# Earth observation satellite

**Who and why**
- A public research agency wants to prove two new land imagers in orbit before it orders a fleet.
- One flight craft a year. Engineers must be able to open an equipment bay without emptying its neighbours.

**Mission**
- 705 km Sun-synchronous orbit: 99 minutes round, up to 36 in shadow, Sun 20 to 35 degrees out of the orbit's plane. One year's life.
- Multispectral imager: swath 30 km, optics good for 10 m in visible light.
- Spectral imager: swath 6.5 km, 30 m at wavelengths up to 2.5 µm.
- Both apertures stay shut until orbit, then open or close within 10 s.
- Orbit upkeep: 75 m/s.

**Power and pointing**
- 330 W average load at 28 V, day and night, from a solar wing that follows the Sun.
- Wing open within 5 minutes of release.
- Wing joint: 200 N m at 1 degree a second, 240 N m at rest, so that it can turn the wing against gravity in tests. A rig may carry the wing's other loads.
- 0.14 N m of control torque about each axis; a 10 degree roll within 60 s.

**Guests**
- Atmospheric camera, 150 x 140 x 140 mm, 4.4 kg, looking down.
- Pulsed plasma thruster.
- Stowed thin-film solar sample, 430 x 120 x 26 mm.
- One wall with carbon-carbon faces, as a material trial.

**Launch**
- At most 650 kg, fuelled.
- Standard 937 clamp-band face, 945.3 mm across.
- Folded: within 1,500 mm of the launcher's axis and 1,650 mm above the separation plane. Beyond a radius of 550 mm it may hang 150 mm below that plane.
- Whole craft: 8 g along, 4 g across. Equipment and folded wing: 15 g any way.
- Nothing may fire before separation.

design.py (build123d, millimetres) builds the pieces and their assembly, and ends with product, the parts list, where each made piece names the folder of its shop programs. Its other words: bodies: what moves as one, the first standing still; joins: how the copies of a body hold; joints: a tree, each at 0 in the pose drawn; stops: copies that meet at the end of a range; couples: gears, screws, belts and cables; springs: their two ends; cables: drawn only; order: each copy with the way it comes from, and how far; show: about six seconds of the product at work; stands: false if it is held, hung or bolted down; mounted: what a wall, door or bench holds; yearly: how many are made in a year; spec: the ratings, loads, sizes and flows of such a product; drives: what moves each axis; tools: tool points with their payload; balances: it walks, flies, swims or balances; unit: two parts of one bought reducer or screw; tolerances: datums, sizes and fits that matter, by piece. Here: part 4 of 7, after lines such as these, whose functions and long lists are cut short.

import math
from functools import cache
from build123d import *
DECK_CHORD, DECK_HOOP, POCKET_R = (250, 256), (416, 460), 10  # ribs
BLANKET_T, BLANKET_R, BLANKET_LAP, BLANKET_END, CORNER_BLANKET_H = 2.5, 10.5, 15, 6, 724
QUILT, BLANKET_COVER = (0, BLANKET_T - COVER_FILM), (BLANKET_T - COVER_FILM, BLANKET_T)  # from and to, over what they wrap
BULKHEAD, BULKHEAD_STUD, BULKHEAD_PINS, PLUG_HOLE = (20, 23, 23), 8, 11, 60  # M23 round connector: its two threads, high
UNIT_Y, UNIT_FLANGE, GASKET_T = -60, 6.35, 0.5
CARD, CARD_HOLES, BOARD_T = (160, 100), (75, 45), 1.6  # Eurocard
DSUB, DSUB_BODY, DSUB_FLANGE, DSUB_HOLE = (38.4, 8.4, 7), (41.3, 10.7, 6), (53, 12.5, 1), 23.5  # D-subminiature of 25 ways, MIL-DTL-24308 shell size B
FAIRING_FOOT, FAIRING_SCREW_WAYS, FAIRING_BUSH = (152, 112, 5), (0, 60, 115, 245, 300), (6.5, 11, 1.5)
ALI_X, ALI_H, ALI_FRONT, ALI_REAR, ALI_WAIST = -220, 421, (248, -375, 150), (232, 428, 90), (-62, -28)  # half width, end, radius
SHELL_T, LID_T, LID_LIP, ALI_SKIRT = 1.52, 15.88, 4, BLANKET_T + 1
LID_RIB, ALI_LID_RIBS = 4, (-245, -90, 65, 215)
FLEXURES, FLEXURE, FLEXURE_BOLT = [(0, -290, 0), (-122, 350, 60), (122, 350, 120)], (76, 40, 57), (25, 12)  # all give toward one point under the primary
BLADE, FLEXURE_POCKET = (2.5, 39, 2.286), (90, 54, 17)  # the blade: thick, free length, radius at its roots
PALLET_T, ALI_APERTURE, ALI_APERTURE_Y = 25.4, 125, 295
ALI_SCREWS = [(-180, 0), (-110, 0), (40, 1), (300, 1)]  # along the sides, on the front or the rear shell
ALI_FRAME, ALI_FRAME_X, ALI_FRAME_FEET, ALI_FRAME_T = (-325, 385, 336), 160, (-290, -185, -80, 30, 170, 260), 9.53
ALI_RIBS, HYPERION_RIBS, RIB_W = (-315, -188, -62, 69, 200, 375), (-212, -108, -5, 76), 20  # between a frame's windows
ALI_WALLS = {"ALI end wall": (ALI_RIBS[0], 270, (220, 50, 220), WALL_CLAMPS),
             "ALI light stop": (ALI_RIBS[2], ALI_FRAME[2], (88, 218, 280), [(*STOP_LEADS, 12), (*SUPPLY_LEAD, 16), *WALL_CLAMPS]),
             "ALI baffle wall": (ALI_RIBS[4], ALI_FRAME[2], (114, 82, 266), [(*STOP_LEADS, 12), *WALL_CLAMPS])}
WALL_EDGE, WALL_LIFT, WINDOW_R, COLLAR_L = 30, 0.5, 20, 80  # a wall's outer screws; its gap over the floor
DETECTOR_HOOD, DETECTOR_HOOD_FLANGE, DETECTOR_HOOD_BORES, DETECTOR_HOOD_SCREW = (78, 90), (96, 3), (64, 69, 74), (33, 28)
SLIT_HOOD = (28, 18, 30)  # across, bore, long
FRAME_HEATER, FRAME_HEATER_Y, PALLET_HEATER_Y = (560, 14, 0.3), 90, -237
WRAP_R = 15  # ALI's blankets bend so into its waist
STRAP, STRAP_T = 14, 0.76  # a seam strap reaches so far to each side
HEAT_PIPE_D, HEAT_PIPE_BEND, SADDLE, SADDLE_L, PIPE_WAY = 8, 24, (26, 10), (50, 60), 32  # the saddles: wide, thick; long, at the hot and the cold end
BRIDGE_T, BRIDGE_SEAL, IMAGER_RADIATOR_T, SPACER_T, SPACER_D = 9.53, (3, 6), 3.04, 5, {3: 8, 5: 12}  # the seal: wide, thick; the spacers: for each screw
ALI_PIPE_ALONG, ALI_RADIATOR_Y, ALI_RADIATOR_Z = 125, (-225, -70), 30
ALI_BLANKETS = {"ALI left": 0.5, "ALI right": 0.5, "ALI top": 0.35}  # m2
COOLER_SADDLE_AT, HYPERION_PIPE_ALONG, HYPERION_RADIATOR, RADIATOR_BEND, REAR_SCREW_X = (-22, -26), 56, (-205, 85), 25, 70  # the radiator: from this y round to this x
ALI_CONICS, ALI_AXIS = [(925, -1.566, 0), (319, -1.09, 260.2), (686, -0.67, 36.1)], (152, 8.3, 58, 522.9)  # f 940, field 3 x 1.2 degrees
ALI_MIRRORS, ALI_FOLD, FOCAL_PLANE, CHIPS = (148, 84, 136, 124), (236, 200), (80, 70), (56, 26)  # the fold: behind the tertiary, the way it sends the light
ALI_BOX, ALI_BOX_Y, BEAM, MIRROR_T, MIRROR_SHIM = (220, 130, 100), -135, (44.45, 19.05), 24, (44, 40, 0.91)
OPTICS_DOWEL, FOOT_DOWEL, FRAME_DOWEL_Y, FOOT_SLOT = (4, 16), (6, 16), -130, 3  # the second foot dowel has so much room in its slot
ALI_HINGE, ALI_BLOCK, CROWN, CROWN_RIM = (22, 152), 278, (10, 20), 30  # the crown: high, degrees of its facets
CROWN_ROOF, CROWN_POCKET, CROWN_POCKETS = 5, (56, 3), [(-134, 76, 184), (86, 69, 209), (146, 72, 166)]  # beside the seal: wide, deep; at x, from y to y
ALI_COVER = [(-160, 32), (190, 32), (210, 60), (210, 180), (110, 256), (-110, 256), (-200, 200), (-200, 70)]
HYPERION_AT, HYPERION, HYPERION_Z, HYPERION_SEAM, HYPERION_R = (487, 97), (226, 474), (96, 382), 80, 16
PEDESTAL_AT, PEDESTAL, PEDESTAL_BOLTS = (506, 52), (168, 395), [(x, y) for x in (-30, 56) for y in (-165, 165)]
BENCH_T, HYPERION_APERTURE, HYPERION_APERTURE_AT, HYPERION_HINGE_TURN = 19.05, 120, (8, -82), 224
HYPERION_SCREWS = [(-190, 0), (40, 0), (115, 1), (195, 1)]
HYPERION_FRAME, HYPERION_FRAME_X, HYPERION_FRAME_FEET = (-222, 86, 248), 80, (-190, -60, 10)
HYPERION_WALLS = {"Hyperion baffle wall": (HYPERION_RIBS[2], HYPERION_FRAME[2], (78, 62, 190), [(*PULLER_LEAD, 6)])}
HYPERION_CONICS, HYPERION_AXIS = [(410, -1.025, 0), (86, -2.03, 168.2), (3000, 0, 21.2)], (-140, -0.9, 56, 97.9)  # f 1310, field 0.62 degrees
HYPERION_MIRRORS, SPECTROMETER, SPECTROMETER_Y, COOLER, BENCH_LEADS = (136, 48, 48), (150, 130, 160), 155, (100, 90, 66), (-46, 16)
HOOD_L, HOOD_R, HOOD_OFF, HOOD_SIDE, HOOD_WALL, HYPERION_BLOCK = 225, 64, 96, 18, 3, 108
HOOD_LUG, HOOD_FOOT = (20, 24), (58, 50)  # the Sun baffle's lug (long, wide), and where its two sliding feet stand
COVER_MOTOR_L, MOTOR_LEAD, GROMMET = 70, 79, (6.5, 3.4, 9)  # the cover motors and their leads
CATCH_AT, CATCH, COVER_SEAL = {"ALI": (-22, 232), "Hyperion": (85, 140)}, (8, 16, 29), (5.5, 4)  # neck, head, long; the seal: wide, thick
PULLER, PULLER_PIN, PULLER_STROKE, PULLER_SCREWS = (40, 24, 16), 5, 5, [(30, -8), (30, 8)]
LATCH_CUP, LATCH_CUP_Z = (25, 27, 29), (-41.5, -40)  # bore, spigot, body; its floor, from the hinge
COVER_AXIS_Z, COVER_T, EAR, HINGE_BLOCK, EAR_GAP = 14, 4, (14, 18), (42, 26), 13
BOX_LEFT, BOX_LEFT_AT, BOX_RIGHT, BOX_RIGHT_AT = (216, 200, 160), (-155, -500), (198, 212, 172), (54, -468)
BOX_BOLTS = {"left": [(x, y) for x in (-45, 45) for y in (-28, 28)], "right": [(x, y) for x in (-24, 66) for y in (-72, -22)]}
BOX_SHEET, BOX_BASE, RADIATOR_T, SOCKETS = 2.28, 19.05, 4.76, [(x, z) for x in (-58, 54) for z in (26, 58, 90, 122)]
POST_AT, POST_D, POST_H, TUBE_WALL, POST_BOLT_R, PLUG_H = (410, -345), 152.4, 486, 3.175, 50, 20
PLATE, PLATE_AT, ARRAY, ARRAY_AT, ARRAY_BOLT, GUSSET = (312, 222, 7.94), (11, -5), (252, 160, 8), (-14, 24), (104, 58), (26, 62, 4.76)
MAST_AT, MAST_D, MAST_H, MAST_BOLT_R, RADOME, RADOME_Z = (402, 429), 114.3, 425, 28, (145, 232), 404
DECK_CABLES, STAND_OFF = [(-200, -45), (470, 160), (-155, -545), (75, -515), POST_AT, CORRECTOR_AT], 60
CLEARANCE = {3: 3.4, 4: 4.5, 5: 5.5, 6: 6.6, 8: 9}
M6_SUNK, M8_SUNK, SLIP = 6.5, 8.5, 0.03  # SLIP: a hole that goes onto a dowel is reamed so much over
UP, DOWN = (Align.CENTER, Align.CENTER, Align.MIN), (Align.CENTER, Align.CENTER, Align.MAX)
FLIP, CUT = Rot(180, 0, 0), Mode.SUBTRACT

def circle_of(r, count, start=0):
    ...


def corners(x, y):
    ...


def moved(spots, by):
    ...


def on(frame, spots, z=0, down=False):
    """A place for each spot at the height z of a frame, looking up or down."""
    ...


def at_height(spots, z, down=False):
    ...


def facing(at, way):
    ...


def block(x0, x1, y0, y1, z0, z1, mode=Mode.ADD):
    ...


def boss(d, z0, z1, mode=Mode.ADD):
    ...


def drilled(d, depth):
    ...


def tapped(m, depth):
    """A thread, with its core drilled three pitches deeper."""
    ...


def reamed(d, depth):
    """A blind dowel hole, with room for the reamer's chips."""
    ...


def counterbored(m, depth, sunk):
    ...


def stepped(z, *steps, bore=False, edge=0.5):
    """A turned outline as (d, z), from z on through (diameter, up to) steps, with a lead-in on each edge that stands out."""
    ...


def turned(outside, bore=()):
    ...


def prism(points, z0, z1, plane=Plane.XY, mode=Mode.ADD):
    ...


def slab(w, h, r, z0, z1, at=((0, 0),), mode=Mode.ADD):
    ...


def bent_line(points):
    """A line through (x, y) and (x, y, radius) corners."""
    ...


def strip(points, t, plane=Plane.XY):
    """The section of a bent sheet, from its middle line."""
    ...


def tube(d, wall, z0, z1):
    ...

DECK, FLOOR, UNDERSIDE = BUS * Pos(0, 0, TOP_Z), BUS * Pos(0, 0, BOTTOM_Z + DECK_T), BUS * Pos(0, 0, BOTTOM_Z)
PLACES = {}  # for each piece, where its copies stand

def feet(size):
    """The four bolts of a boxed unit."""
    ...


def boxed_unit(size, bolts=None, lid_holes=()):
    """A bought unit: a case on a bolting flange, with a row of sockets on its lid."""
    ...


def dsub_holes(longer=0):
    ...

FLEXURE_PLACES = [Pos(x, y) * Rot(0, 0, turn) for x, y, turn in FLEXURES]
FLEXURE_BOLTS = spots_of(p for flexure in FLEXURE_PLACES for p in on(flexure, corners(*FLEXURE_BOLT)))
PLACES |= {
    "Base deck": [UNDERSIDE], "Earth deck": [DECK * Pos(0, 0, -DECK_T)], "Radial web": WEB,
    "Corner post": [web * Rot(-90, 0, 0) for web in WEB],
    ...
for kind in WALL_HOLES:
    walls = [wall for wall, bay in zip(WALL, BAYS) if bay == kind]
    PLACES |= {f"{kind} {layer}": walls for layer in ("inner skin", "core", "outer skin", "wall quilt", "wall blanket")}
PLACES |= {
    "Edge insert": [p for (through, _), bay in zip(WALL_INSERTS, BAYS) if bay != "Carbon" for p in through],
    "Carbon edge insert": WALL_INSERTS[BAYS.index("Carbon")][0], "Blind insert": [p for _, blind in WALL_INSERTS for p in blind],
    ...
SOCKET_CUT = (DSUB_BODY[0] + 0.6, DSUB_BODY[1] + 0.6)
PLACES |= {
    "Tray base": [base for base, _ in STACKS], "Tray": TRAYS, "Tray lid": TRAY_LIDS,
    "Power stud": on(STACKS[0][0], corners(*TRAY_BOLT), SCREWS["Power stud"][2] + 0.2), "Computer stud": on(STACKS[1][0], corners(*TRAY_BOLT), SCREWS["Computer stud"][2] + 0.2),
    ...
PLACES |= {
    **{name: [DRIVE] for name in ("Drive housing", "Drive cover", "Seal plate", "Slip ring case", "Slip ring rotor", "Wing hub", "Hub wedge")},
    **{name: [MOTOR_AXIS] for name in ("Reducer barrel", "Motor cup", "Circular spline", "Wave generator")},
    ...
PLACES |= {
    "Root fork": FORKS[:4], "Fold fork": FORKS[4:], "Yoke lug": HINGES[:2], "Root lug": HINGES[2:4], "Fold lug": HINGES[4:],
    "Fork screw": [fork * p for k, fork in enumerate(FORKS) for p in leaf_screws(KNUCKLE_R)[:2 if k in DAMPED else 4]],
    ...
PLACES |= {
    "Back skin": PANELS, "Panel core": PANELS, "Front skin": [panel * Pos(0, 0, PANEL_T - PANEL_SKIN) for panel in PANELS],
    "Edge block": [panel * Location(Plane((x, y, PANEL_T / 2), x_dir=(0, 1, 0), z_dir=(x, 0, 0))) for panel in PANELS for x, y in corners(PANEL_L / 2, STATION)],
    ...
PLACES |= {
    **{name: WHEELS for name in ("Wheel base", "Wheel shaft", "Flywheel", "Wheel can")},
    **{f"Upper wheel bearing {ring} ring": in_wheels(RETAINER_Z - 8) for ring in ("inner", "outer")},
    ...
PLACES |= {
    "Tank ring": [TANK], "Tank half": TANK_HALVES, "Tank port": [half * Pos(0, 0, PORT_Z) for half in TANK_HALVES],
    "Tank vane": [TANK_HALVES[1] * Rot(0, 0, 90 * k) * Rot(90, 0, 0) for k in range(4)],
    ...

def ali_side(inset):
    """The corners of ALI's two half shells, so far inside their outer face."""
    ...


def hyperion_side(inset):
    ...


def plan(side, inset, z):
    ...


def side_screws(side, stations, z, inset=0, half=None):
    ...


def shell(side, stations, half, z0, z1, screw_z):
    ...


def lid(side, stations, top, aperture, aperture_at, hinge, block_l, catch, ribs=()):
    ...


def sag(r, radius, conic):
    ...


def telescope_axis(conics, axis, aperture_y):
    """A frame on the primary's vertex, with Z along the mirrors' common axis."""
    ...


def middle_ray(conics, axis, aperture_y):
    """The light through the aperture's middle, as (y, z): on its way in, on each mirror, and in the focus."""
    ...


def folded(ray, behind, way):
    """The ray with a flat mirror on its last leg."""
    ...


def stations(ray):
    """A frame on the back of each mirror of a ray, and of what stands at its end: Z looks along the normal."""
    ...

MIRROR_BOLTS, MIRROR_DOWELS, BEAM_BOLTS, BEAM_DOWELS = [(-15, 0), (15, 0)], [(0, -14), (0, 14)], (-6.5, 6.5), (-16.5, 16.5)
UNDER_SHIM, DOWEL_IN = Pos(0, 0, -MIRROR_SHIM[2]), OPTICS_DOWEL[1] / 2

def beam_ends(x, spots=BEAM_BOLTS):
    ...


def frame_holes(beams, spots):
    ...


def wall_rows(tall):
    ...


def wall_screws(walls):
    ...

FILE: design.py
def frame_plate(size, ribs, beams, walls, feet_y):
    """A telescope's side: a plate on a milled foot, with windows between its ribs wherever no beam needs the metal."""
    y0, y1, tall = size
    with BuildSketch(Plane.YZ) as side:
        with Locations(((y0 + y1) / 2, tall / 2)):
            RectangleRounded(y1 - y0, tall, 6)
        for left, right in zip(ribs, ribs[1:]):
            for z0, z1 in ((26, tall / 2 - 8), (tall / 2 + 8, tall - 20)):
                a, b = left + RIB_W / 2, right - RIB_W / 2
                if not any(a - 10 < y < b + 10 and z0 - 10 < z < z1 + 10 for y, z in frame_holes(beams, BEAM_DOWELS)):
                    with Locations(((a + b) / 2, (z0 + z1) / 2)):
                        RectangleRounded(b - a, z1 - z0, 14, mode=CUT)
        for d, spots in ((CLEARANCE[5], frame_holes(beams, BEAM_BOLTS) + wall_screws(walls)), (OPTICS_DOWEL[0] + SLIP, frame_holes(beams, BEAM_DOWELS))):
            with Locations(*spots):
                Circle(d / 2, mode=CUT)
    extrude(side.sketch, ALI_FRAME_T / 2, both=True)
    with at_height([(0, y) for y in feet_y], 0, True):
        tapped(5, 14)
    with at_height([(0, FRAME_DOWEL_Y)], 0, True):
        drilled(FOOT_DOWEL[0], FOOT_DOWEL[1] / 2)


def foot_dowel_holes(spots, z):
    """In a telescope's floor: a hole for one frame's dowel, and a slot toward it for the other's."""
    d, deep = FOOT_DOWEL[0] + SLIP, FOOT_DOWEL[1] / 2 + 1
    with at_height(spots[:1], z):
        reamed(d, deep)
    with BuildSketch(Plane.XY.offset(z)) as slot, Locations(spots[1]):
        SlotCenterToCenter(FOOT_SLOT, d)
    extrude(slot.sketch, -deep, mode=CUT)


@cache
def make_cross_wall(name):  # its two edges are milled to the beams' length
    half, (_, tall, (wide, z0, z1), holes) = (ALI_FRAME_X, ALI_WALLS[name]) if name in ALI_WALLS else (HYPERION_FRAME_X, HYPERION_WALLS[name])
    with BuildPart() as wall:
        with BuildSketch(Plane.XZ):
            with Locations((0, WALL_LIFT)):
                Rectangle(2 * half, tall - WALL_LIFT, align=(Align.CENTER, Align.MIN))
            with Locations((0, (z0 + z1) / 2)):
                RectangleRounded(wide, z1 - z0, WINDOW_R, mode=CUT)
            for x, z, d in holes:
                with Locations((x, z)):
                    Circle(d / 2, mode=CUT)
        extrude(amount=ALI_FRAME_T / 2, both=True)
        with Locations(*[facing((s * half, 0, z), (s, 0, 0)) for s in (-1, 1) for z in wall_rows(tall)]):
            tapped(5, 12)
    return wall.part


def mirror_back():
    for d, depth, spots in ((5, 14, MIRROR_BOLTS), (OPTICS_DOWEL[0] + SLIP, DOWEL_IN, MIRROR_DOWELS)):
        with at_height(spots, 0, True):
            drilled(d, depth)

def mirror(d, conic, axis):
    """A round piece of a conic; axis is the telescope's, seen from the mirror's back."""
    radius, constant, vertex = conic
    reach = abs((axis.inverse() * Pos(0, 0, MIRROR_T)).position.Y) + 0.7 * d
    curve = [(r, vertex + sag(r, radius, constant)) for r in (reach * k / 16 for k in range(17))]
    front = vertex + math.copysign(d, (axis * Pos(0, 0, 1)).position.Z - axis.position.Z)
    with BuildPart() as glass:
        boss(d, 0, MIRROR_T + 12)
        with BuildSketch(Plane(axis * Rot(90, 0, 0))):
            with BuildLine():
                Spline(*curve)
                Polyline(curve[-1], (reach, front), (0, front), curve[0])
            make_face()
        revolve(axis=Axis(axis), mode=CUT)
        mirror_back()
    return glass.part


@cache
def make_fold_mirror():
    with BuildPart() as glass:
        boss(ALI_MIRRORS[3], 0, MIRROR_T)
        mirror_back()
    return glass.part


FOCAL_FACE, DETECTOR_HOOD_SCREWS = MIRROR_T + 3, corners(*DETECTOR_HOOD_SCREW)
FOCAL_SADDLE = Location(Plane((0, -FOCAL_PLANE[1] / 2, FOCAL_FACE / 2), x_dir=(-1, 0, 0), z_dir=(0, -1, 0)))
HOT_SCREWS, COLD_SCREWS = (corners(length / 2 - 7, SADDLE[0] / 2 - 4) for length in SADDLE_L)
DETECTOR_HOOD_PROFILE = (stepped(0, DETECTOR_HOOD_FLANGE, DETECTOR_HOOD, edge=0.3),
                         stepped(0, *[(d, DETECTOR_HOOD[1] * (k + 1) / 3) for k, d in enumerate(DETECTOR_HOOD_BORES)], bore=True, edge=0))


@cache
def make_focal_plane():  # its four chips lie side by side on the window's floor
    with BuildPart() as unit:
        slab(*FOCAL_PLANE, 5, 0, FOCAL_FACE)
        slab(*CHIPS, 2, MIRROR_T, FOCAL_FACE, mode=CUT)
        mirror_back()
        with Locations(*on(Pos(), DETECTOR_HOOD_SCREWS, FOCAL_FACE), *on(FOCAL_SADDLE, HOT_SCREWS)):
            drilled(3, 8)
    return unit.part


@cache
def make_detector_hood():  # through it the chips see only the light stop and its window
    with BuildPart() as hood:
        turned(*DETECTOR_HOOD_PROFILE)
        with at_height(DETECTOR_HOOD_SCREWS, DETECTOR_HOOD_FLANGE[1]):
            drilled(CLEARANCE[3], DETECTOR_HOOD_FLANGE[1])
    return hood.part


def cold_end(reach, along):
    """The face of a heat pipe's outer saddle, seen from its inner one. A bridge leads from it through the shell to the radiator."""
    return Location(Plane((reach, -along, SADDLE[1] / 2), x_dir=(0, 1, 0), z_dir=(1, 0, 0)))


@cache
def make_heat_pipe(reach, along):
    w, t = SADDLE
    with BuildPart() as unit:
        with BuildSketch(Plane.YZ), Locations((0, t / 2)):
            Circle(HEAT_PIPE_D / 2)
        sweep(path=Pos(0, 0, t / 2) * bent_line([(0, 0), (reach - t / 2, 0, HEAT_PIPE_BEND), (reach - t / 2, -along)]))
        Box(SADDLE_L[0], w, t, align=UP)
        with Locations(cold_end(reach, along)):
            Box(SADDLE_L[1], w, t, align=DOWN)
        with at_height(HOT_SCREWS, t):
            drilled(CLEARANCE[3], t)
        with Locations(*on(cold_end(reach, along), COLD_SCREWS)):
            drilled(3, t)
    return unit.part


@cache
def make_bridge():
    with BuildPart() as bridge:
        slab(SADDLE_L[1], SADDLE[0], 2, 0, BRIDGE_T)
        with at_height(COLD_SCREWS, BRIDGE_T):
            drilled(CLEARANCE[3], BRIDGE_T)
    return bridge.part


@cache
def make_bridge_seal():  # it keeps light and dust out of the bridge's window
    wide, t = BRIDGE_SEAL
    with BuildPart() as seal:
        slab(SADDLE_L[1] + 2 * wide, SADDLE[0] + 2 * wide, 2 + wide, 0, t)
        slab(SADDLE_L[1], SADDLE[0], 2, 0, t, mode=CUT)
    return seal.part


def bridge_window(bridge):
    with BuildSketch(Plane(bridge)) as window:
        RectangleRounded(SADDLE_L[1] + 0.6, SADDLE[0] + 0.6, 2)
    extrude(window.sketch, BRIDGE_T, mode=CUT)


def radiator_holes(bridge, screws):
    with Locations(*on(bridge, COLD_SCREWS, BRIDGE_T + IMAGER_RADIATOR_T), *[p * Pos(0, 0, SPACER_T + IMAGER_RADIATOR_T) for p in screws]):
        drilled(CLEARANCE[3], IMAGER_RADIATOR_T)


def spacer_profile(m):
    return stepped(0, (SPACER_D[m], SPACER_T), edge=0.2), stepped(0, (CLEARANCE[m], SPACER_T), bore=True, edge=0)


@cache
def make_spacer(m):  # it passes little heat
    with BuildPart() as spacer:
        turned(*spacer_profile(m))
    return spacer.part


@cache
def tapped_unit(size, bolts, windows):
    """A bought unit that is bolted from below, with a row of windows on top."""
    with BuildPart() as unit:
        slab(size[0], size[1], 5, 0, size[2])
        with at_height(bolts, 0, True):
            drilled(5, 14)
        with at_height([(size[0] * ((k + 0.5) / windows - 0.5), 0) for k in range(windows)], size[2]):
            drilled(0.7 * size[0] / windows, 3)
    return unit.part


# A cover's hinge: X along its axis, the motor at +X, the cover toward +Y


def block_bolts(length):
    return corners(length / 2 - 14, HINGE_BLOCK[0] / 2 - 5)


@cache
def make_hinge_block(length):
    with BuildPart() as bar:
        slab(length, HINGE_BLOCK[0], 4, -COVER_AXIS_Z, HINGE_BLOCK[1] - COVER_AXIS_Z)
        with Locations(facing((length / 2, 0, 0), (1, 0, 0))):
            drilled(20, COVER_MOTOR_L)
            drilled(16, COVER_MOTOR_L + 14)  # behind the motor's shoulder, where its lead bends
            with Locations((0, 0, -COVER_MOTOR_L)):
                Cone(8, 9.75, 1.05, align=DOWN, mode=CUT)  # the drill's point
        with Locations(facing((-length / 2, 0, 0), (-1, 0, 0))):
            drilled(6, 12)
        with at_height(block_bolts(length), -COVER_AXIS_Z, True):
            tapped(4, 12)
        with at_height([(length / 2 - MOTOR_LEAD, 0)], -COVER_AXIS_Z, True):
            drilled(GROMMET[0], 9)
        with Locations(facing((length / 2 - 30, -HINGE_BLOCK[0] / 2, 0), (0, -1, 0))):
            drilled(4, 14)
    return bar.part


def ear_x(length):
    return -length / 2 - EAR_GAP - EAR[0] / 2, length / 2 + 1 + EAR[0] / 2


COVER_BOTTOM, COVER_TOP, LID_UNDER, SEAL_SQUEEZE = -EAR[1] / 2, COVER_T - EAR[1] / 2, -COVER_AXIS_Z - LID_LIP - 1, 1
COLLAR_TOP = COVER_AXIS_Z + COVER_BOTTOM - COVER_SEAL[1] + SEAL_SQUEEZE  # over the lid, under a flat cover


def cover_plate(outline, length):
    bottom = COVER_BOTTOM
    with BuildSketch(Plane.XY.offset(bottom)) as plate:
        Polygon(*outline, align=None)
        with Locations(*[(x, 0) for x in ear_x(length)]):
            Rectangle(EAR[0], outline[0][1], align=(Align.CENTER, Align.MIN))
        fillet([v for v in plate.vertices() if abs(v.Y - outline[0][1]) < 0.01 and outline[0][0] + 1 < v.X < outline[1][0] - 1], 4)
    extrude(plate.sketch, COVER_T, (0, 0, 1))
    for x, d in zip(ear_x(length), (6.1, 6)):
        block(x - EAR[0] / 2, x + EAR[0] / 2, bottom, -bottom, bottom, -bottom)
        with Locations(facing((x + EAR[0] / 2, 0, 0), (1, 0, 0))):
            drilled(d, EAR[0])
    with at_height([(ear_x(length)[1], 0)], -bottom):
        drilled(4, EAR[1] / 2)


def catch_hole(spot):
    with at_height([spot], COVER_TOP + CROWN[0]):
        counterbored(4, COVER_T + CROWN[0], CROWN[0])


PULLER_AXIS_Z, PULLER_FROM = -PULLER[2] / 2, LATCH_CUP[2] / 2 + 0.5
CATCH_HEAD_Z = LID_UNDER + PULLER_AXIS_Z - PULLER_PIN / 2 - COVER_BOTTOM
CATCH_PROFILE = [(CATCH[0], -CATCH[2]), *stepped(CATCH_HEAD_Z - 1.8, (CATCH[1], CATCH_HEAD_Z), (CATCH[0], 0), edge=0.3)[1:]]
LATCH_CUP_PROFILE = (stepped(LATCH_CUP_Z[0], (LATCH_CUP[2], LID_UNDER), (LATCH_CUP[1], -COVER_AXIS_Z), edge=0.3),
                     stepped(LATCH_CUP_Z[0], (0, LATCH_CUP_Z[1]), (LATCH_CUP[0], -COVER_AXIS_Z), bore=True, edge=0.3))


@cache
def make_latch_cup():  # it shuts the catch's hole in the lid against light and dust
    with BuildPart() as cup:
        turned(*LATCH_CUP_PROFILE)
        with Locations(facing((LATCH_CUP[2] / 2, 0, LID_UNDER + PULLER_AXIS_Z), (1, 0, 0))):
            drilled(PULLER_PIN + 0.3, LATCH_CUP[2] / 2)
    return cup.part


# For launch a pin lies on the catch's head, and keeps the cover pressed on its seal. The pin springs out again as its puller cools,
# and the head's cone of 30 degrees pushes it aside: so the cover latches when it is pressed shut, with the imager closed.
@cache
def make_cover_catch():
    with BuildPart() as catch:
        turned(CATCH_PROFILE)
        tapped(4, 14)
    return catch.part


@cache
def make_puller_case():
    with BuildPart() as case:
        slab(PULLER[0], PULLER[1], 3, -PULLER[2], 0, [(PULLER_FROM + PULLER[0] / 2, 0)])
        with Locations(facing((PULLER_FROM, 0, PULLER_AXIS_Z), (-1, 0, 0))):
            drilled(PULLER_PIN + 0.05, 14 + PULLER_STROKE)
        with at_height(PULLER_SCREWS, 0):
            drilled(CLEARANCE[3], PULLER[2])
    return case.part


@cache
def make_puller_pin():
    with BuildPart() as pin, Locations(facing((0, 0, PULLER_AXIS_Z), (1, 0, 0))):
        boss(PULLER_PIN, CATCH[0] / 2 + 0.5, PULLER_FROM + 14)
        chamfer(pin.edges().sort_by(Axis.X)[0], 0.8)
    return pin.part


@cache
def make_cover_motor():
    with BuildPart() as case:
        boss(19.96, -COVER_MOTOR_L, 0)
        boss(6.2, -10, 0, CUT)
    return case.part


@cache
def make_cover_motor_shaft():
    with BuildPart() as shaft:
        boss(5.98, -9, 12)
        block(-4, 4, 2.5, 4, 2, 12, CUT)
    return shaft.part


# ALI

PALLET_Z = (FLEXURE[2] - FLEXURE_POCKET[2], FLEXURE[2] - FLEXURE_POCKET[2] + PALLET_T)
ALI_SCREW_Z = (sum(PALLET_Z) / 2, ALI_H - LID_T + 6)
ALI_COVER_HINGE = Pos(*ALI_HINGE, ALI_H + COVER_AXIS_Z)
ALI_STATIONS = stations(folded(middle_ray(ALI_CONICS, ALI_AXIS, ALI_APERTURE_Y), *ALI_FOLD))
ALI_FEET = [(s * (ALI_FRAME_X + ALI_FRAME_T / 2), y) for s in (-1, 1) for y in ALI_FRAME_FEET]
ALI_DOWELS = [(s * (ALI_FRAME_X + ALI_FRAME_T / 2), FRAME_DOWEL_Y) for s in (-1, 1)]
ALI_BOX_BOLTS, ALI_SOCKET = moved(feet(ALI_BOX), (0, ALI_BOX_Y)), moved(DECK_CABLES[:1], (-ALI_X, 0))
ALI_STRAPS = [Pos(0, 0, (ALI_SKIRT + ALI_H - LID_LIP) / 2) * Rot(0, turn, 0) for turn in (0, 180)]
ALI_COVER_OUTLINE = [(min(ear_x(ALI_BLOCK)) - 12, ALI_COVER[0][1]), *ALI_COVER[1:]]
CROWN_HOLLOW = COVER_T + CROWN[0] - CROWN_ROOF
ALI_PIPE, ALI_PIPE_AT = (ALI_FRONT[0] + SPACER_T - BRIDGE_T, ALI_PIPE_ALONG), ALI_STATIONS[4] * FOCAL_SADDLE
ALI_BRIDGE = Pos(0, 0, PALLET_Z[1]) * ALI_PIPE_AT * cold_end(*ALI_PIPE)
ALI_SHELL_SCREWS = [p for z in ALI_SCREW_Z for p in side_screws(ali_side, ALI_SCREWS, z)]
ALI_RADIATOR_SCREWS = [p for p in ALI_SHELL_SCREWS if p.position.X < 0 and p.position.Y < ALI_RADIATOR_Y[1]]


@cache
def make_ali_mirror(k):
    return mirror(ALI_MIRRORS[k], ALI_CONICS[k], ALI_STATIONS[k].inverse() * telescope_axis(ALI_CONICS, ALI_AXIS, ALI_APERTURE_Y))


@cache
def make_flexure():
    (t, free, r), (w, deep, tall) = BLADE, FLEXURE
    with BuildPart() as flexure:
        with BuildSketch(Plane.YZ):
            Rectangle(deep, tall, align=(Align.CENTER, Align.MIN))
            with Locations(*[(s * (deep + t) / 2, tall / 2) for s in (-1, 1)]):
                RectangleRounded(deep, free, r, mode=CUT)
        extrude(amount=w / 2, both=True)
        with Locations(*on(Pos(), corners(*FLEXURE_BOLT), 0, True), *on(Pos(), corners(*FLEXURE_BOLT), tall)):
            drilled(8, (tall - free) / 2)
    return flexure.part


@cache
def make_ali_pallet():
    with BuildPart() as pallet:
        extrude(plan(ali_side, SHELL_T, PALLET_Z[0]), PALLET_T, (0, 0, 1))
        slab(96, 150, POCKET_R, PALLET_Z[0], PALLET_Z[1] - 8, [(x, y) for x in (-52, 52) for y in (-180, 190)] + [(0, 345)], CUT)
        slab(*FLEXURE_POCKET[:2], POCKET_R, PALLET_Z[0], FLEXURE[2], FLEXURE_PLACES, CUT)
        with at_height(FLEXURE_BOLTS, PALLET_Z[1]):
            drilled(CLEARANCE[8], PALLET_T)
        with at_height(ALI_FEET, PALLET_Z[0], True):
            counterbored(5, PALLET_T, 8)
        with at_height(ALI_BOX_BOLTS, PALLET_Z[1]):
            tapped(5, 12)
        foot_dowel_holes(ALI_DOWELS, PALLET_Z[1])
        with at_height(ALI_SOCKET, PALLET_Z[1]):
            drilled(BULKHEAD[0], PALLET_T)
        with Locations(*side_screws(ali_side, ALI_SCREWS, ALI_SCREW_Z[0], SHELL_T)):
            tapped(3, 8)
    return pallet.part


@cache
def make_ali_shell(half):
    with BuildPart() as sheet:
        shell(ali_side, ALI_SCREWS, half, ALI_SKIRT, ALI_H - LID_LIP, ALI_SCREW_Z)
        if half == 0:
            bridge_window(ALI_BRIDGE)
    return sheet.part


@cache
def make_ali_strap():  # over the seam at the waist
    (x, y), (slant_x, slant_y, _) = ali_side(-STRAP_T / 2)[0][:2]
    slant = Vector(x, y) + Vector(slant_x - x, slant_y - y).normalized() * STRAP
    with BuildPart() as strap:
        extrude(strip([(x, y + STRAP), (x, y, 2 * STRAP_T), (slant.X, slant.Y)], STRAP_T), (ALI_H - LID_LIP - ALI_SKIRT) / 2, both=True)
    return strap.part


def ali_wrap(side, out):
    """Round one side of ALI, from the middle of its front to the middle of its rear, so far outside the shell."""
    (waist, step, front, *_), (_, rear, *_) = ali_side(-out)
    return [(side * x, *rest) for x, *rest in ((0, front[1]), front, step, (*waist, WRAP_R - out), rear, (0, rear[1]))]


@cache
def make_ali_side_blanket(side, layer=BLANKET_COVER):
    """side: -1 for the left one, which passes under the radiator, 1 for the right."""
    with BuildPart() as blanket:
        extrude(strip(ali_wrap(side, sum(layer) / 2), layer[1] - layer[0], Plane.XY.offset(ALI_SKIRT)), ALI_H - ALI_SKIRT, (0, 0, 1))
        if layer == QUILT:  # it gives way to the screws' heads and to the seam strap
            with Locations(*ALI_SHELL_SCREWS):
                boss(SPACER_D[3], 0, BLANKET_T, CUT)
            with Locations(*ALI_STRAPS):
                add(make_ali_strap(), mode=CUT)
        if side < 0:  # for the radiator's spacers and for its bridge's seal
            with Locations(*ALI_RADIATOR_SCREWS):
                boss(SPACER_D[3] + 2, 0, SPACER_T, CUT)
            with BuildSketch(Plane(ALI_BRIDGE)):
                Rectangle(SADDLE_L[1] + 2 * BRIDGE_SEAL[0] + 2, SADDLE[0] + 2 * BRIDGE_SEAL[0] + 2)
            extrude(amount=BRIDGE_T, mode=CUT)
    return blanket.part


@cache
def make_ali_top_blanket(layer=BLANKET_COVER):
    ears = ear_x(ALI_BLOCK)
    outline = Face(Wire([edge for side in (-1, 1) for edge in bent_line(ali_wrap(side, BLANKET_T)).edges()]))
    with BuildPart() as blanket:
        with BuildSketch(Plane.XY.offset(ALI_H + layer[0])):
            add(outline)
            with Locations(*moved([(sum(ears) / 2, 0)], ALI_HINGE)):
                Rectangle(ears[1] - ears[0] + EAR[0] + 2, HINGE_BLOCK[0] + 2, mode=CUT)
            for d, spots in ((ALI_APERTURE + 12, [(0, ALI_APERTURE_Y)]), (LATCH_CUP[0], moved([CATCH_AT["ALI"]], ALI_HINGE))):
                with Locations(*spots):
                    Circle(d / 2 + 1, mode=CUT)
        extrude(amount=layer[1] - layer[0], dir=(0, 0, 1))
    return blanket.part


@cache
def make_ali_radiator():
    x = -ALI_FRONT[0] - SPACER_T
    with BuildPart() as plate:
        block(x - IMAGER_RADIATOR_T, x, *ALI_RADIATOR_Y, ALI_RADIATOR_Z, ALI_H - LID_LIP)
        radiator_holes(ALI_BRIDGE, ALI_RADIATOR_SCREWS)
    return plate.part


@cache
def make_ali_lid():
    with BuildPart() as top:
        lid(ali_side, ALI_SCREWS, ALI_H, ALI_APERTURE, (0, ALI_APERTURE_Y), ALI_COVER_HINGE, ALI_BLOCK, CATCH_AT["ALI"], ALI_LID_RIBS)
    return top.part


# Between titanium frames the focus moves 9 um a kelvin. Under the blankets, heaters hold them and the pallet at 20 C, within 2 K, and the depth of focus is 62 um each way.
@cache
def make_ali_frame():
    with BuildPart() as frame:
        frame_plate(ALI_FRAME, ALI_RIBS, [s * UNDER_SHIM for s in ALI_STATIONS], ALI_WALLS, ALI_FRAME_FEET)
        with Locations(ALI_PIPE_AT * Pos(0, 0, SADDLE[1] / 2) * Rot(0, 90, 0)):  # the heat pipe's saddle passes here
            boss(PIPE_WAY, -ALI_FRAME_T, ALI_FRAME_T, CUT)
    return frame.part


@cache
def make_ali_cover():
    with BuildPart() as cover:
        cover_plate(ALI_COVER_OUTLINE, ALI_BLOCK)
        with BuildSketch(Plane.XY.offset(COVER_TOP)):
            Polygon(*ALI_COVER_OUTLINE, align=None)
        extrude(amount=CROWN[0], taper=90 - CROWN[1])
        with BuildSketch(Plane.XY.offset(COVER_BOTTOM)) as hollow:
            Polygon(*ALI_COVER_OUTLINE, align=None)
            offset(amount=-CROWN_RIM - POCKET_R)
            offset(amount=POCKET_R)
        extrude(hollow.sketch, CROWN_HOLLOW, (0, 0, 1), mode=CUT)
        for x, y0, y1 in CROWN_POCKETS:
            slab(CROWN_POCKET[0], y1 - y0, POCKET_R, COVER_BOTTOM, COVER_BOTTOM + CROWN_HOLLOW + CROWN_POCKET[1], [(x, (y0 + y1) / 2)], CUT)
        catch_hole(CATCH_AT["ALI"])
    return cover.part


# Hyperion

BENCH_Z = (HYPERION_Z[0], HYPERION_Z[0] + BENCH_T)
HYPERION_SCREW_Z = (sum(BENCH_Z) / 2, HYPERION_Z[1] - LID_T + 6)
HYPERION_COVER_HINGE = Pos(*HYPERION_APERTURE_AT, HYPERION_Z[1] + COVER_AXIS_Z) * Rot(0, 0, HYPERION_HINGE_TURN) * Pos(0, -HOOD_OFF)
HYPERION_LINE = (HYPERION_APERTURE_AT[0], 0)  # telescope and spectrometer stand in line with the aperture
*HYPERION_STATIONS, SLIT = stations(middle_ray(HYPERION_CONICS, HYPERION_AXIS, HYPERION_APERTURE_AT[1]))
HYPERION_FEET, HYPERION_DOWELS = (moved([(s * (HYPERION_FRAME_X + ALI_FRAME_T / 2), y) for s in (-1, 1) for y in spots], HYPERION_LINE) for spots in (HYPERION_FRAME_FEET, [FRAME_DOWEL_Y]))
PEDESTAL_SHIFT, PEDESTAL_FLOOR = (PEDESTAL_AT[0] - HYPERION_AT[0], PEDESTAL_AT[1] - HYPERION_AT[1]), (45, 51)
PEDESTAL_SOCKET = moved(DECK_CABLES[1:2], (-PEDESTAL_AT[0], -PEDESTAL_AT[1]))
SPECTROMETER_AT, SPECTROMETER_PINS = (HYPERION_LINE[0], SPECTROMETER_Y), [(-60, 0), (60, 0)]
SPECTROMETER_BOLTS, SPECTROMETER_DOWELS = moved(feet(SPECTROMETER), SPECTROMETER_AT), moved(SPECTROMETER_PINS, SPECTROMETER_AT)
COOLER_AT, COOLER_SADDLE = Pos(*SPECTROMETER_AT, BENCH_Z[1] + SPECTROMETER[2] + SPACER_T), Pos(*COOLER_SADDLE_AT, COOLER[2]) * Rot(0, 0, 180)
HYPERION_PIPE = (HYPERION[0] / 2 + SPACER_T - BRIDGE_T + SPECTROMETER_AT[0] + COOLER_SADDLE_AT[0], HYPERION_PIPE_ALONG)
HYPERION_BRIDGE = COOLER_AT * COOLER_SADDLE * cold_end(*HYPERION_PIPE)
HYPERION_SHELL_SCREWS = [p for z in HYPERION_SCREW_Z for p in side_screws(hyperion_side, HYPERION_SCREWS, z)]
REAR_SCREWS = [facing((REAR_SCREW_X, HYPERION[1] / 2, z), (0, 1, 0)) for z in HYPERION_SCREW_Z]
HYPERION_RADIATOR_SCREWS = [p for p in HYPERION_SHELL_SCREWS if p.position.X < 0] + REAR_SCREWS
HOOD_SCREWS = [(-(HOOD_L + HOOD_LUG[0]) / 2, 0), (HOOD_FOOT[0], -HOOD_FOOT[1]), HOOD_FOOT]


@cache
def make_hyperion_mirror(k):
    return mirror(HYPERION_MIRRORS[k], HYPERION_CONICS[k], HYPERION_STATIONS[k].inverse() * telescope_axis(HYPERION_CONICS, HYPERION_AXIS, HYPERION_APERTURE_AT[1]))


@cache
def make_pedestal():
    with BuildPart() as pedestal:
        slab(*PEDESTAL, 12, 0, HYPERION_Z[0])
        for z0, z1 in ((0, PEDESTAL_FLOOR[0]), (PEDESTAL_FLOOR[1], HYPERION_Z[0])):
            slab(PEDESTAL[0] - 14, 300, 12, z0, z1, mode=CUT)
        with at_height(PEDESTAL_SOCKET, HYPERION_Z[0]):
            drilled(BULKHEAD[0], HYPERION_Z[0])
        with Locations(*on(Pos(), PEDESTAL_BOLTS, 0, True), *on(Pos(), PEDESTAL_BOLTS, HYPERION_Z[0])):
            tapped(8, 17)
    return pedestal.part


@cache
def make_hyperion_bench():
    with BuildPart() as bench:
        extrude(plan(hyperion_side, SHELL_T, BENCH_Z[0]), BENCH_T, (0, 0, 1))
        with at_height(moved(PEDESTAL_BOLTS, PEDESTAL_SHIFT), BENCH_Z[1]):
            counterbored(8, BENCH_T, M8_SUNK)
        with at_height(HYPERION_FEET, BENCH_Z[0], True):
            counterbored(5, BENCH_T, 6)
        with at_height(SPECTROMETER_BOLTS, BENCH_Z[1]):
            tapped(5, 12)
        with at_height(SPECTROMETER_DOWELS, BENCH_Z[1]):
            reamed(OPTICS_DOWEL[0], DOWEL_IN)
        foot_dowel_holes(HYPERION_DOWELS, BENCH_Z[1])
        with at_height([BENCH_LEADS], BENCH_Z[1]):
            drilled(20, BENCH_T)
        with Locations(*side_screws(hyperion_side, HYPERION_SCREWS, HYPERION_SCREW_Z[0], SHELL_T), REAR_SCREWS[0] * Pos(0, 0, -SHELL_T)):
            tapped(3, 8)
    return bench.part


@cache
def make_hyperion_shell(half):
    with BuildPart() as sheet:
        shell(hyperion_side, HYPERION_SCREWS, half, HYPERION_Z[0], HYPERION_Z[1] - LID_LIP, HYPERION_SCREW_Z)
        if half == 1:
            bridge_window(HYPERION_BRIDGE)
            with Locations(*REAR_SCREWS):
                drilled(CLEARANCE[3], SHELL_T)
    return sheet.part


@cache
def make_hyperion_strap():  # over the seam
    with BuildPart() as strap:
        Box(2 * STRAP, HYPERION_Z[1] - LID_LIP - HYPERION_Z[0], STRAP_T, align=UP)
    return strap.part


@cache
def make_hyperion_radiator():  # 0.18 m2 for the cooler's 30 W
    t, (y0, x1) = IMAGER_RADIATOR_T, HYPERION_RADIATOR
    x, y = (size / 2 + SPACER_T + t / 2 for size in HYPERION)
    with BuildPart() as plate:
        extrude(strip([(-x, y0), (-x, y, RADIATOR_BEND + t / 2), (x1, y)], t, Plane.XY.offset(HYPERION_Z[0])), HYPERION_Z[1] - LID_LIP - HYPERION_Z[0], (0, 0, 1))
        radiator_holes(HYPERION_BRIDGE, HYPERION_RADIATOR_SCREWS)
    return plate.part


@cache
def make_hyperion_lid():
    with BuildPart() as top:
        lid(hyperion_side, HYPERION_SCREWS, HYPERION_Z[1], HYPERION_APERTURE, HYPERION_APERTURE_AT, HYPERION_COVER_HINGE, HYPERION_BLOCK, CATCH_AT["Hyperion"])
        with Locations(REAR_SCREWS[1] * Pos(0, 0, -SHELL_T)):
            drilled(3, 9)
    return top.part


@cache
def make_hyperion_frame():
    with BuildPart() as frame:
        frame_plate(HYPERION_FRAME, HYPERION_RIBS, [s * UNDER_SHIM for s in HYPERION_STATIONS], HYPERION_WALLS, HYPERION_FRAME_FEET)
    return frame.part


@cache
def make_spectrometer():
    with BuildPart() as unit:
        add(boxed_unit(SPECTROMETER, None, tuple(feet(COOLER))))
        with Locations(Pos(0, -SPECTROMETER_Y) * SLIT * Pos(0, 0, MIRROR_T)):  # its black hood looks along the ray, with the slit in the focus
            boss(SLIT_HOOD[0], -10, SLIT_HOOD[2])
            boss(SLIT_HOOD[1], 0, SLIT_HOOD[2], CUT)
        with at_height(SPECTROMETER_PINS[:1], 0, True):
            drilled(OPTICS_DOWEL[0] + SLIP, DOWEL_IN + 1)
        with BuildSketch(), Locations(SPECTROMETER_PINS[1]):  # the second dowel only clocks it
            SlotCenterToCenter(FOOT_SLOT, OPTICS_DOWEL[0] + SLIP)
        extrude(amount=DOWEL_IN + 1, mode=CUT)
    return unit.part


@cache
def make_cryocooler():  # its heat leaves by the top
    with BuildPart() as unit:
        add(boxed_unit(COOLER))
        with Locations(*on(COOLER_SADDLE, HOT_SCREWS)):
            drilled(3, 8)
    return unit.part


@cache
def make_hyperion_cover():
    x, y0, y1 = HOOD_L / 2, HOOD_OFF - HOOD_R - 2, HOOD_OFF + HOOD_R + 2
    under_lug = [(-x - HOOD_LUG[0], HOOD_OFF + s * HOOD_LUG[1] / 2) for s in (1, -1)]
    with BuildPart() as cover:
        cover_plate([(-x, y0), (x, y0), (x, y1), (-x, y1), *under_lug], HYPERION_BLOCK)
        catch_hole(CATCH_AT["Hyperion"])
        with at_height(moved(HOOD_SCREWS, (0, HOOD_OFF)), COVER_TOP):
            drilled(4, COVER_T)
    return cover.part


def hood_section(r, x):
    with BuildSketch(Plane.YZ.offset(x)) as section:
        with Locations((0, HOOD_SIDE)):
            Circle(r)
            Rectangle(2 * r, 2 * r, align=(Align.CENTER, Align.MAX))
        Rectangle(4 * r, 4 * r, align=(Align.CENTER, Align.MAX), mode=CUT)
    return section.sketch


@cache
def make_sun_baffle():
    x, tall = HOOD_L / 2, HOOD_SIDE + HOOD_R
    with BuildPart() as baffle:
        extrude(hood_section(HOOD_R, -x), HOOD_L, (1, 0, 0))
        extrude(hood_section(HOOD_R - HOOD_WALL, HOOD_WALL - x), HOOD_L, (1, 0, 0), mode=CUT)
        prism([(x, 14), (x - 62, 26), (x - 112, tall + 1), (x, tall + 1)], -2 * HOOD_R, 2 * HOOD_R, Plane.XZ, CUT)
        with Locations(facing((-x, 30, 42), (-1, 0, 0))):
            boss(32, 0, 16)  # the diffuser's lamp
            boss(26, -HOOD_WALL, 13, CUT)
        with BuildSketch():  # the lug holds it; the feet slide on their bushes, as the nylon grows by 1 in 60 K
            (lug_x, _), w = HOOD_SCREWS[0], HOOD_LUG[1]
            with Locations((lug_x + HOOD_WALL, 0)):
                RectangleRounded(HOOD_LUG[0] + 2 * HOOD_WALL, w, 3)
            with Locations(*HOOD_SCREWS[1:]):
                RectangleRounded(w, 2 * (HOOD_R - 1 - HOOD_FOOT[1]), 2)
            with Locations(HOOD_SCREWS[0]):
                Circle(FAIRING_BUSH[0] / 2 + 0.2, mode=CUT)
            with Locations(*[Pos(u, v) * Rot(0, 0, math.degrees(math.atan2(v, u - lug_x))) for u, v in HOOD_SCREWS[1:]]):
                SlotCenterToCenter(3, FAIRING_BUSH[0] + 0.4, mode=CUT)
        extrude(amount=FAIRING_FOOT[2])
    return baffle.part


ALI, HYPERION_PLACE = DECK * Pos(ALI_X, 0), DECK * Pos(*HYPERION_AT)
ALI_FLOOR, BENCH = ALI * Pos(0, 0, PALLET_Z[1]), HYPERION_PLACE * Pos(0, 0, BENCH_Z[1])
TELESCOPE = BENCH * Pos(*HYPERION_LINE)
MIRRORS = [ALI_FLOOR * s for s in ALI_STATIONS] + [TELESCOPE * s for s in HYPERION_STATIONS]
BEAMS = [(place * UNDER_SHIM, ALI_FRAME_X if k < len(ALI_STATIONS) else HYPERION_FRAME_X) for k, place in enumerate(MIRRORS)]
ALI_BEAMS, HYPERION_BEAMS = ([beam for beam, x in BEAMS if x == half] for half in (ALI_FRAME_X, HYPERION_FRAME_X))
COVERS = [(ALI * ALI_COVER_HINGE, ALI_BLOCK), (HYPERION_PLACE * HYPERION_COVER_HINGE, HYPERION_BLOCK)]
CATCHES = [hinge * Pos(*spot) for (hinge, _), spot in zip(COVERS, CATCH_AT.values())]
COLLARS = [(ALI * Pos(0, ALI_APERTURE_Y, ALI_H), COLLAR_TOP + CROWN_HOLLOW), (HYPERION_PLACE * Pos(*HYPERION_APERTURE_AT, HYPERION_Z[1]), COLLAR_TOP)]
COOLER_PLACE, SUN_BAFFLE = HYPERION_PLACE * COOLER_AT, COVERS[1][0] * Pos(0, HOOD_OFF, COVER_TOP)
HEAT_PIPES, BRIDGES = [ALI_FLOOR * ALI_PIPE_AT, COOLER_PLACE * COOLER_SADDLE], [ALI * ALI_BRIDGE, HYPERION_PLACE * HYPERION_BRIDGE]

CAGES = {"ALI": (ALI_FLOOR, ALI_FRAME_X + ALI_FRAME_T, ALI_WALLS), "Hyperion": (TELESCOPE, HYPERION_FRAME_X + ALI_FRAME_T, HYPERION_WALLS)}
for name, place, screws, under_radiator in (("ALI", ALI, ALI_SHELL_SCREWS, ALI_RADIATOR_SCREWS), ("Hyperion", HYPERION_PLACE, HYPERION_SHELL_SCREWS, HYPERION_RADIATOR_SCREWS)):
    floor, half, walls = CAGES[name]
    PLACES |= {
        **{wall: [floor * Pos(0, y)] for wall, (y, *_) in walls.items()},
        f"{name} wall screw": [floor * facing((s * half, y, z), (s, 0, 0)) for s in (-1, 1) for y, z in wall_screws(walls)],
        f"{name} shell screw": [place * p for p in screws if p not in under_radiator], f"{name} radiator": [place],
        f"{name} radiator spacer": [place * p for p in under_radiator], f"{name} radiator screw": [place * p * Pos(0, 0, SPACER_T + IMAGER_RADIATOR_T) for p in under_radiator],
    }
MIRROR_NAMES = ["ALI primary", "ALI secondary", "ALI tertiary", "ALI fold mirror", "Focal plane", "Hyperion primary", "Hyperion secondary", "Hyperion tertiary"]
PLACES["Bulkhead socket"] += on(ALI, ALI_SOCKET, PALLET_Z[0], True) + on(DECK * Pos(*PEDESTAL_AT), PEDESTAL_SOCKET, PEDESTAL_FLOOR[0], True)
PLACES |= {
    **{name: [ALI] for name in ("ALI pallet", "ALI front shell", "ALI rear shell", "ALI lid")},
    **{name: [HYPERION_PLACE] for name in ("Hyperion bench", "Hyperion front shell", "Hyperion rear shell", "Hyperion lid")},
    **{name: [place] for name, place in zip(MIRROR_NAMES, MIRRORS)}, "Mirror shim": ALI_BEAMS + HYPERION_BEAMS,
    **{name: [beam * p * Pos(0, 0, -DOWEL_IN) for beam, half in BEAMS for p in beam_ends(half, [BEAM_DOWELS[k]]) + on(Pos(), [MIRROR_DOWELS[k]])]
       for k, name in enumerate(("Beam dowel", "Beam diamond pin"))},
    "ALI dowel": on(ALI_FLOOR, ALI_DOWELS, -FOOT_DOWEL[1] / 2), "Hyperion dowel": on(BENCH, HYPERION_DOWELS, -FOOT_DOWEL[1] / 2),
    "Spectrometer dowel": on(BENCH, SPECTROMETER_DOWELS, -DOWEL_IN),
    "Flexure": [ALI * p for p in FLEXURE_PLACES], "Flexure bolt": on(ALI, FLEXURE_BOLTS, PALLET_Z[1]),
    "Detector hood": [MIRRORS[4] * Pos(0, 0, FOCAL_FACE)], "Detector hood screw": on(MIRRORS[4], DETECTOR_HOOD_SCREWS, FOCAL_FACE + DETECTOR_HOOD_FLANGE[1]),
    "Frame heater": [ALI_FLOOR * Location(Plane((s * (ALI_FRAME_X + ALI_FRAME_T), FRAME_HEATER_Y, ALI_FRAME[2] / 2), x_dir=(0, 1, 0), z_dir=(s, 0, 0))) for s in (-1, 1)],
    "Pallet heater": [ALI_FLOOR * Pos(0, PALLET_HEATER_Y)],
    "ALI heat pipe": HEAT_PIPES[:1], "Hyperion heat pipe": HEAT_PIPES[1:], "Saddle screw": [p for hot in HEAT_PIPES for p in on(hot, HOT_SCREWS, SADDLE[1])],
    "Bridge": BRIDGES, "Bridge seal": [bridge * Pos(0, 0, BRIDGE_T - SPACER_T) for bridge in BRIDGES],
    "Bridge screw": [p for bridge in BRIDGES for p in on(bridge, COLD_SCREWS, BRIDGE_T + IMAGER_RADIATOR_T)],
    "ALI seam strap": [ALI * strap for strap in ALI_STRAPS], **{f"{name} {layer}": [ALI] for name in ALI_BLANKETS for layer in ("quilt", "blanket")},
    "Hyperion seam strap": [HYPERION_PLACE * Location(Plane((s * HYPERION[0] / 2, HYPERION_SEAM, (sum(HYPERION_Z) - LID_LIP) / 2), x_dir=(0, 1, 0), z_dir=(s, 0, 0))) for s in (-1, 1)],
    "ALI frame": [ALI_FLOOR * Pos(s * (ALI_FRAME_X + ALI_FRAME_T / 2), 0) for s in (-1, 1)], "ALI frame bolt": on(ALI, ALI_FEET, PALLET_Z[0] + 8, True),
    "Hyperion frame": [TELESCOPE * Pos(s * (HYPERION_FRAME_X + ALI_FRAME_T / 2), 0) for s in (-1, 1)], "Hyperion frame bolt": on(HYPERION_PLACE, HYPERION_FEET, BENCH_Z[0] + 6, True),
    "ALI beam": ALI_BEAMS, "Hyperion beam": HYPERION_BEAMS,
    "ALI beam screw": [beam * p for beam in ALI_BEAMS for p in beam_ends(ALI_FRAME_X + ALI_FRAME_T)],
    "Hyperion beam screw": [beam * p for beam in HYPERION_BEAMS for p in beam_ends(HYPERION_FRAME_X + ALI_FRAME_T)],
    "Mirror screw": [p for beam in ALI_BEAMS + HYPERION_BEAMS for p in on(beam, MIRROR_BOLTS, -BEAM[1], True)],
    "ALI electronics": [ALI_FLOOR * Pos(0, ALI_BOX_Y)], "ALI box bolt": on(ALI_FLOOR, ALI_BOX_BOLTS, UNIT_FLANGE),
    "ALI collar": [COLLARS[0][0]], "Hyperion collar": [COLLARS[1][0]], **{f"{name} seal": [place * Pos(0, 0, top)] for name, (place, top) in zip(CATCH_AT, COLLARS)},
    "Pedestal": [DECK * Pos(*PEDESTAL_AT)], "Bench bolt": on(DECK * Pos(*PEDESTAL_AT), PEDESTAL_BOLTS, BENCH_Z[1] - M8_SUNK),
    "Spectrometer": [BENCH * Pos(*SPECTROMETER_AT)], "Spectrometer bolt": on(BENCH, SPECTROMETER_BOLTS, UNIT_FLANGE),
    "Cryocooler": [COOLER_PLACE], "Cooler spacer": on(COOLER_PLACE, feet(COOLER), -SPACER_T), "Cooler bolt": on(COOLER_PLACE, feet(COOLER), UNIT_FLANGE),
    "ALI hinge block": [COVERS[0][0]], "ALI cover": [COVERS[0][0]], "Hyperion hinge block": [COVERS[1][0]], "Hyperion cover": [COVERS[1][0]],
    "Sun baffle": [SUN_BAFFLE], "Sun baffle bush": on(SUN_BAFFLE, HOOD_SCREWS, FAIRING_FOOT[2]), "Sun baffle screw": on(SUN_BAFFLE, HOOD_SCREWS, FAIRING_FOOT[2] + FAIRING_BUSH[2]),
    "Block screw": [p for hinge, length in COVERS for p in on(hinge, block_bolts(length), LID_UNDER, True)],
    **{f"Cover motor {part}": [hinge * Location(Plane((length / 2, 0, 0), x_dir=(0, 1, 0), z_dir=(1, 0, 0))) for hinge, length in COVERS] for part in ("case", "shaft")},
    "Motor set screw": [hinge * facing((length / 2 - 30, -19.98, 0), (0, -1, 0)) for hinge, length in COVERS],
    "Cover set screw": [hinge * Pos(ear_x(length)[1], 0, 8.5) for hinge, length in COVERS],
    "Grommet": [hinge * Pos(length / 2 - MOTOR_LEAD, 0, LID_UNDER) for hinge, length in COVERS],
    "Cover pin": [hinge * facing((12 - length / 2, 0, 0), (-1, 0, 0)) for hinge, length in COVERS],
    "Cover catch": [catch * Pos(0, 0, COVER_BOTTOM) for catch in CATCHES], "Catch screw": [catch * Pos(0, 0, COVER_TOP) for catch in CATCHES], "Latch cup": CATCHES,
    **{f"Cover latch {part}": [catch * Pos(0, 0, LID_UNDER) for catch in CATCHES] for part in ("case", "pin")},
    "Cover latch screw": [p for catch in CATCHES for p in on(catch, PULLER_SCREWS, LID_UNDER - PULLER[2], True)],
}


# Deck boxes, antennas and the corrector

BOXES = {"left": (BOX_LEFT, BOX_LEFT_AT, DECK_CABLES[2]), "right": (BOX_RIGHT, BOX_RIGHT_AT, DECK_CABLES[3])}
BOX_CARD_Y, BOX_POCKET_Z, BOX_BEND = 42, 14, 1.6 * BOX_SHEET


def box_screws(size, inset=0):
    return [facing((x, s * (size[1] / 2 - inset), 8), (0, s, 0)) for s in (-1, 1) for x in (-88, 88)]


@cache
def make_box_base(which):
    size, at, cable = BOXES[which]
    with BuildPart() as base:
        slab(size[0] - 2 * BOX_SHEET, size[1] - 2 * BOX_SHEET, 4, 0, BOX_POCKET_Z + 2)
        with Locations(*moved(corners(*CARD_HOLES), (0, BOX_CARD_Y))):
            boss(7, 0, BOX_BASE + 3)
        with at_height(moved(corners(*CARD_HOLES), (0, BOX_CARD_Y)), BOX_BASE + 3):
            tapped(3, 8)
        with at_height(BOX_BOLTS[which], 0, True):
            tapped(5, 11)
        with at_height([(cable[0] - at[0], cable[1] - at[1])], BOX_BASE):
            drilled(BULKHEAD[0], BOX_BASE)
        with Locations(*box_screws(size, BOX_SHEET)):
            tapped(3, 8)
    return base.part


def socket_places():
    return [Pos(x, -BOX_LEFT[1] / 2, z) * Rot(90, 0, 0) for x, z in SOCKETS]


@cache
def make_box_back(which):  # a hood of four walls is too deep for the brake
    (w, deep, tall), t = BOXES[which][0], BOX_SHEET
    with BuildPart() as back:
        extrude(strip([(t - w / 2, (deep - t) / 2), ((w - t) / 2, (deep - t) / 2, BOX_BEND), ((w - t) / 2, t - deep / 2)], t), tall - t, (0, 0, 1))
        top = back.edges().group_by(Axis.Z)[-1]
        chamfer([top.sort_by(Axis.X)[0], top.sort_by(Axis.Y)[0]], BOX_BEND - t / 2)  # clears the hood's bends
        with Locations(*box_screws((w, deep))[2:]):
            drilled(CLEARANCE[3], t)
    return back.part


@cache
def make_box_hood(which):
    (w, deep, tall), t = BOXES[which][0], BOX_SHEET
    relief = BOX_BEND + t / 2 + 0.3
    with BuildPart() as hood:
        for plane, across, along, way in ((Plane.XZ, w, deep, Vector(0, 1, 0)), (Plane.YZ, deep, w, Vector(1, 0, 0))):
            x, z = (across - t) / 2, tall - t / 2
            extrude(strip([(-x, 0), (-x, z, BOX_BEND), (across / 2, z)], t, Plane(way * (relief - along / 2), plane.x_dir, plane.z_dir)), along - relief, way)
        with Locations(*box_screws((w, deep))[:2]):
            drilled(CLEARANCE[3], t)
        if which == "left":
            with BuildSketch(*socket_places()):
                RectangleRounded(*SOCKET_CUT, 3)
                with Locations(*dsub_holes()):
                    Circle(3.2 / 2)
            extrude(amount=-t, mode=CUT)
    return hood.part


@cache
def make_box_radiator(which):
    w, deep, _ = BOXES[which][0]
    with BuildPart() as plate:
        slab(w - 26, deep - 14, 3, 0, RADIATOR_T)
    return plate.part


def plug_profile(d, bore):
    return stepped(0, (d - 2 * TUBE_WALL - 0.2, PLUG_H), edge=1), stepped(0, (bore, PLUG_H), bore=True)


@cache
def make_plug(d, bore, bolt_r):
    with BuildPart() as plug:
        turned(*plug_profile(d, bore))
        with at_height(circle_of(bolt_r, 4, 15), PLUG_H):
            drilled(5, PLUG_H)
    return plug.part


@cache
def make_column(d, tall):
    with BuildPart() as column:
        tube(d, TUBE_WALL, 0, tall)
    return column.part


ARRAY_BOLTS = moved(corners(*ARRAY_BOLT), ARRAY_AT)


@cache
def make_antenna_plate():
    with BuildPart() as plate:
        slab(PLATE[0], PLATE[1], 3, 0, PLATE[2], [PLATE_AT])
        boss(104, 0, PLATE[2], CUT)
        with at_height(ARRAY_BOLTS, PLATE[2]):
            drilled(CLEARANCE[4], PLATE[2])
    return plate.part


@cache
def make_gusset():
    with BuildPart() as gusset:
        prism([(0, 0), (0, -GUSSET[1]), (5, -GUSSET[1]), (GUSSET[0], -5), (GUSSET[0], 0)], -GUSSET[2] / 2, GUSSET[2] / 2)
    return gusset.part


@cache
def make_x_band_array():
    with BuildPart() as array:
        slab(ARRAY[0], ARRAY[1], 3, 0, ARRAY[2], [ARRAY_AT])
        boss(100, -240, 0)  # its amplifiers hang in the post
        with at_height(ARRAY_BOLTS, 0, True):
            drilled(4, 6)
    return array.part


@cache
def make_helix_antenna():
    with BuildPart() as antenna:
        boss(80, 0, 4)
        boss(36, 0, 170)
        with at_height(circle_of(MAST_BOLT_R, 4, 15), 4):
            drilled(CLEARANCE[5], 4)
    return antenna.part


@cache
def make_radome():
    d, tall = RADOME
    with BuildPart() as radome:
        with BuildSketch(Plane.XZ):
            with BuildLine():
                Polyline((0, tall - 3), (d / 2 - 9, tall - 6), (d / 2 - 3, tall - 12), (d / 2 - 3, 24), (MAST_D / 2 + 0.2, 18), (MAST_D / 2 + 0.2, 0), (d / 2 - 10, 0), (d / 2, 12), (d / 2, tall - 11))
                RadiusArc((d / 2, tall - 11), (d / 2 - 8, tall - 3), -8)
                Polyline((d / 2 - 8, tall - 3), (0, tall), (0, tall - 3))
            make_face()
        revolve(axis=Axis.Z)
        with Locations(Rot(0, 0, 20)):
            block(d / 2 - 2, d / 2 + 4, -12, 12, 46, 190)  # the rib over its earthing strap
    return radome.part


POST, MAST = DECK * Pos(*POST_AT), DECK * Pos(*MAST_AT)
BOX_PLACES = {which: DECK * Pos(*at) for which, (_, at, _) in BOXES.items()}
BOX_CARDS = [place * Pos(0, BOX_CARD_Y, BOX_BASE + 3) for place in BOX_PLACES.values()]
for which, place in BOX_PLACES.items():
    name = f"{which.capitalize()} box"
    PLACES |= {f"{name} base": [place], f"{name} hood": [place], f"{name} back": [place], f"{name} radiator": [place * Pos(0, 0, BOXES[which][0][2])]}
PLACES["Stepper board"] += BOX_CARDS[:1]
PLACES["Power board"] += BOX_CARDS[1:]
BOX_SOCKETS = [BOX_PLACES["left"] * p for p in socket_places()]
PLACES["Socket screw"] += [p for socket in BOX_SOCKETS for p in on(socket, dsub_holes(), DSUB_FLANGE[2])]
UPPER_CARDS = [card * Pos(0, 0, BOARD_T + STAND_OFF) for card in BOX_CARDS]
PLACES["Card screw"] += [p for card in UPPER_CARDS for p in on(card, corners(*CARD_HOLES), BOARD_T)]
PLACES["Bulkhead socket"] += on(DECK, DECK_CABLES[2:4], 0, True)
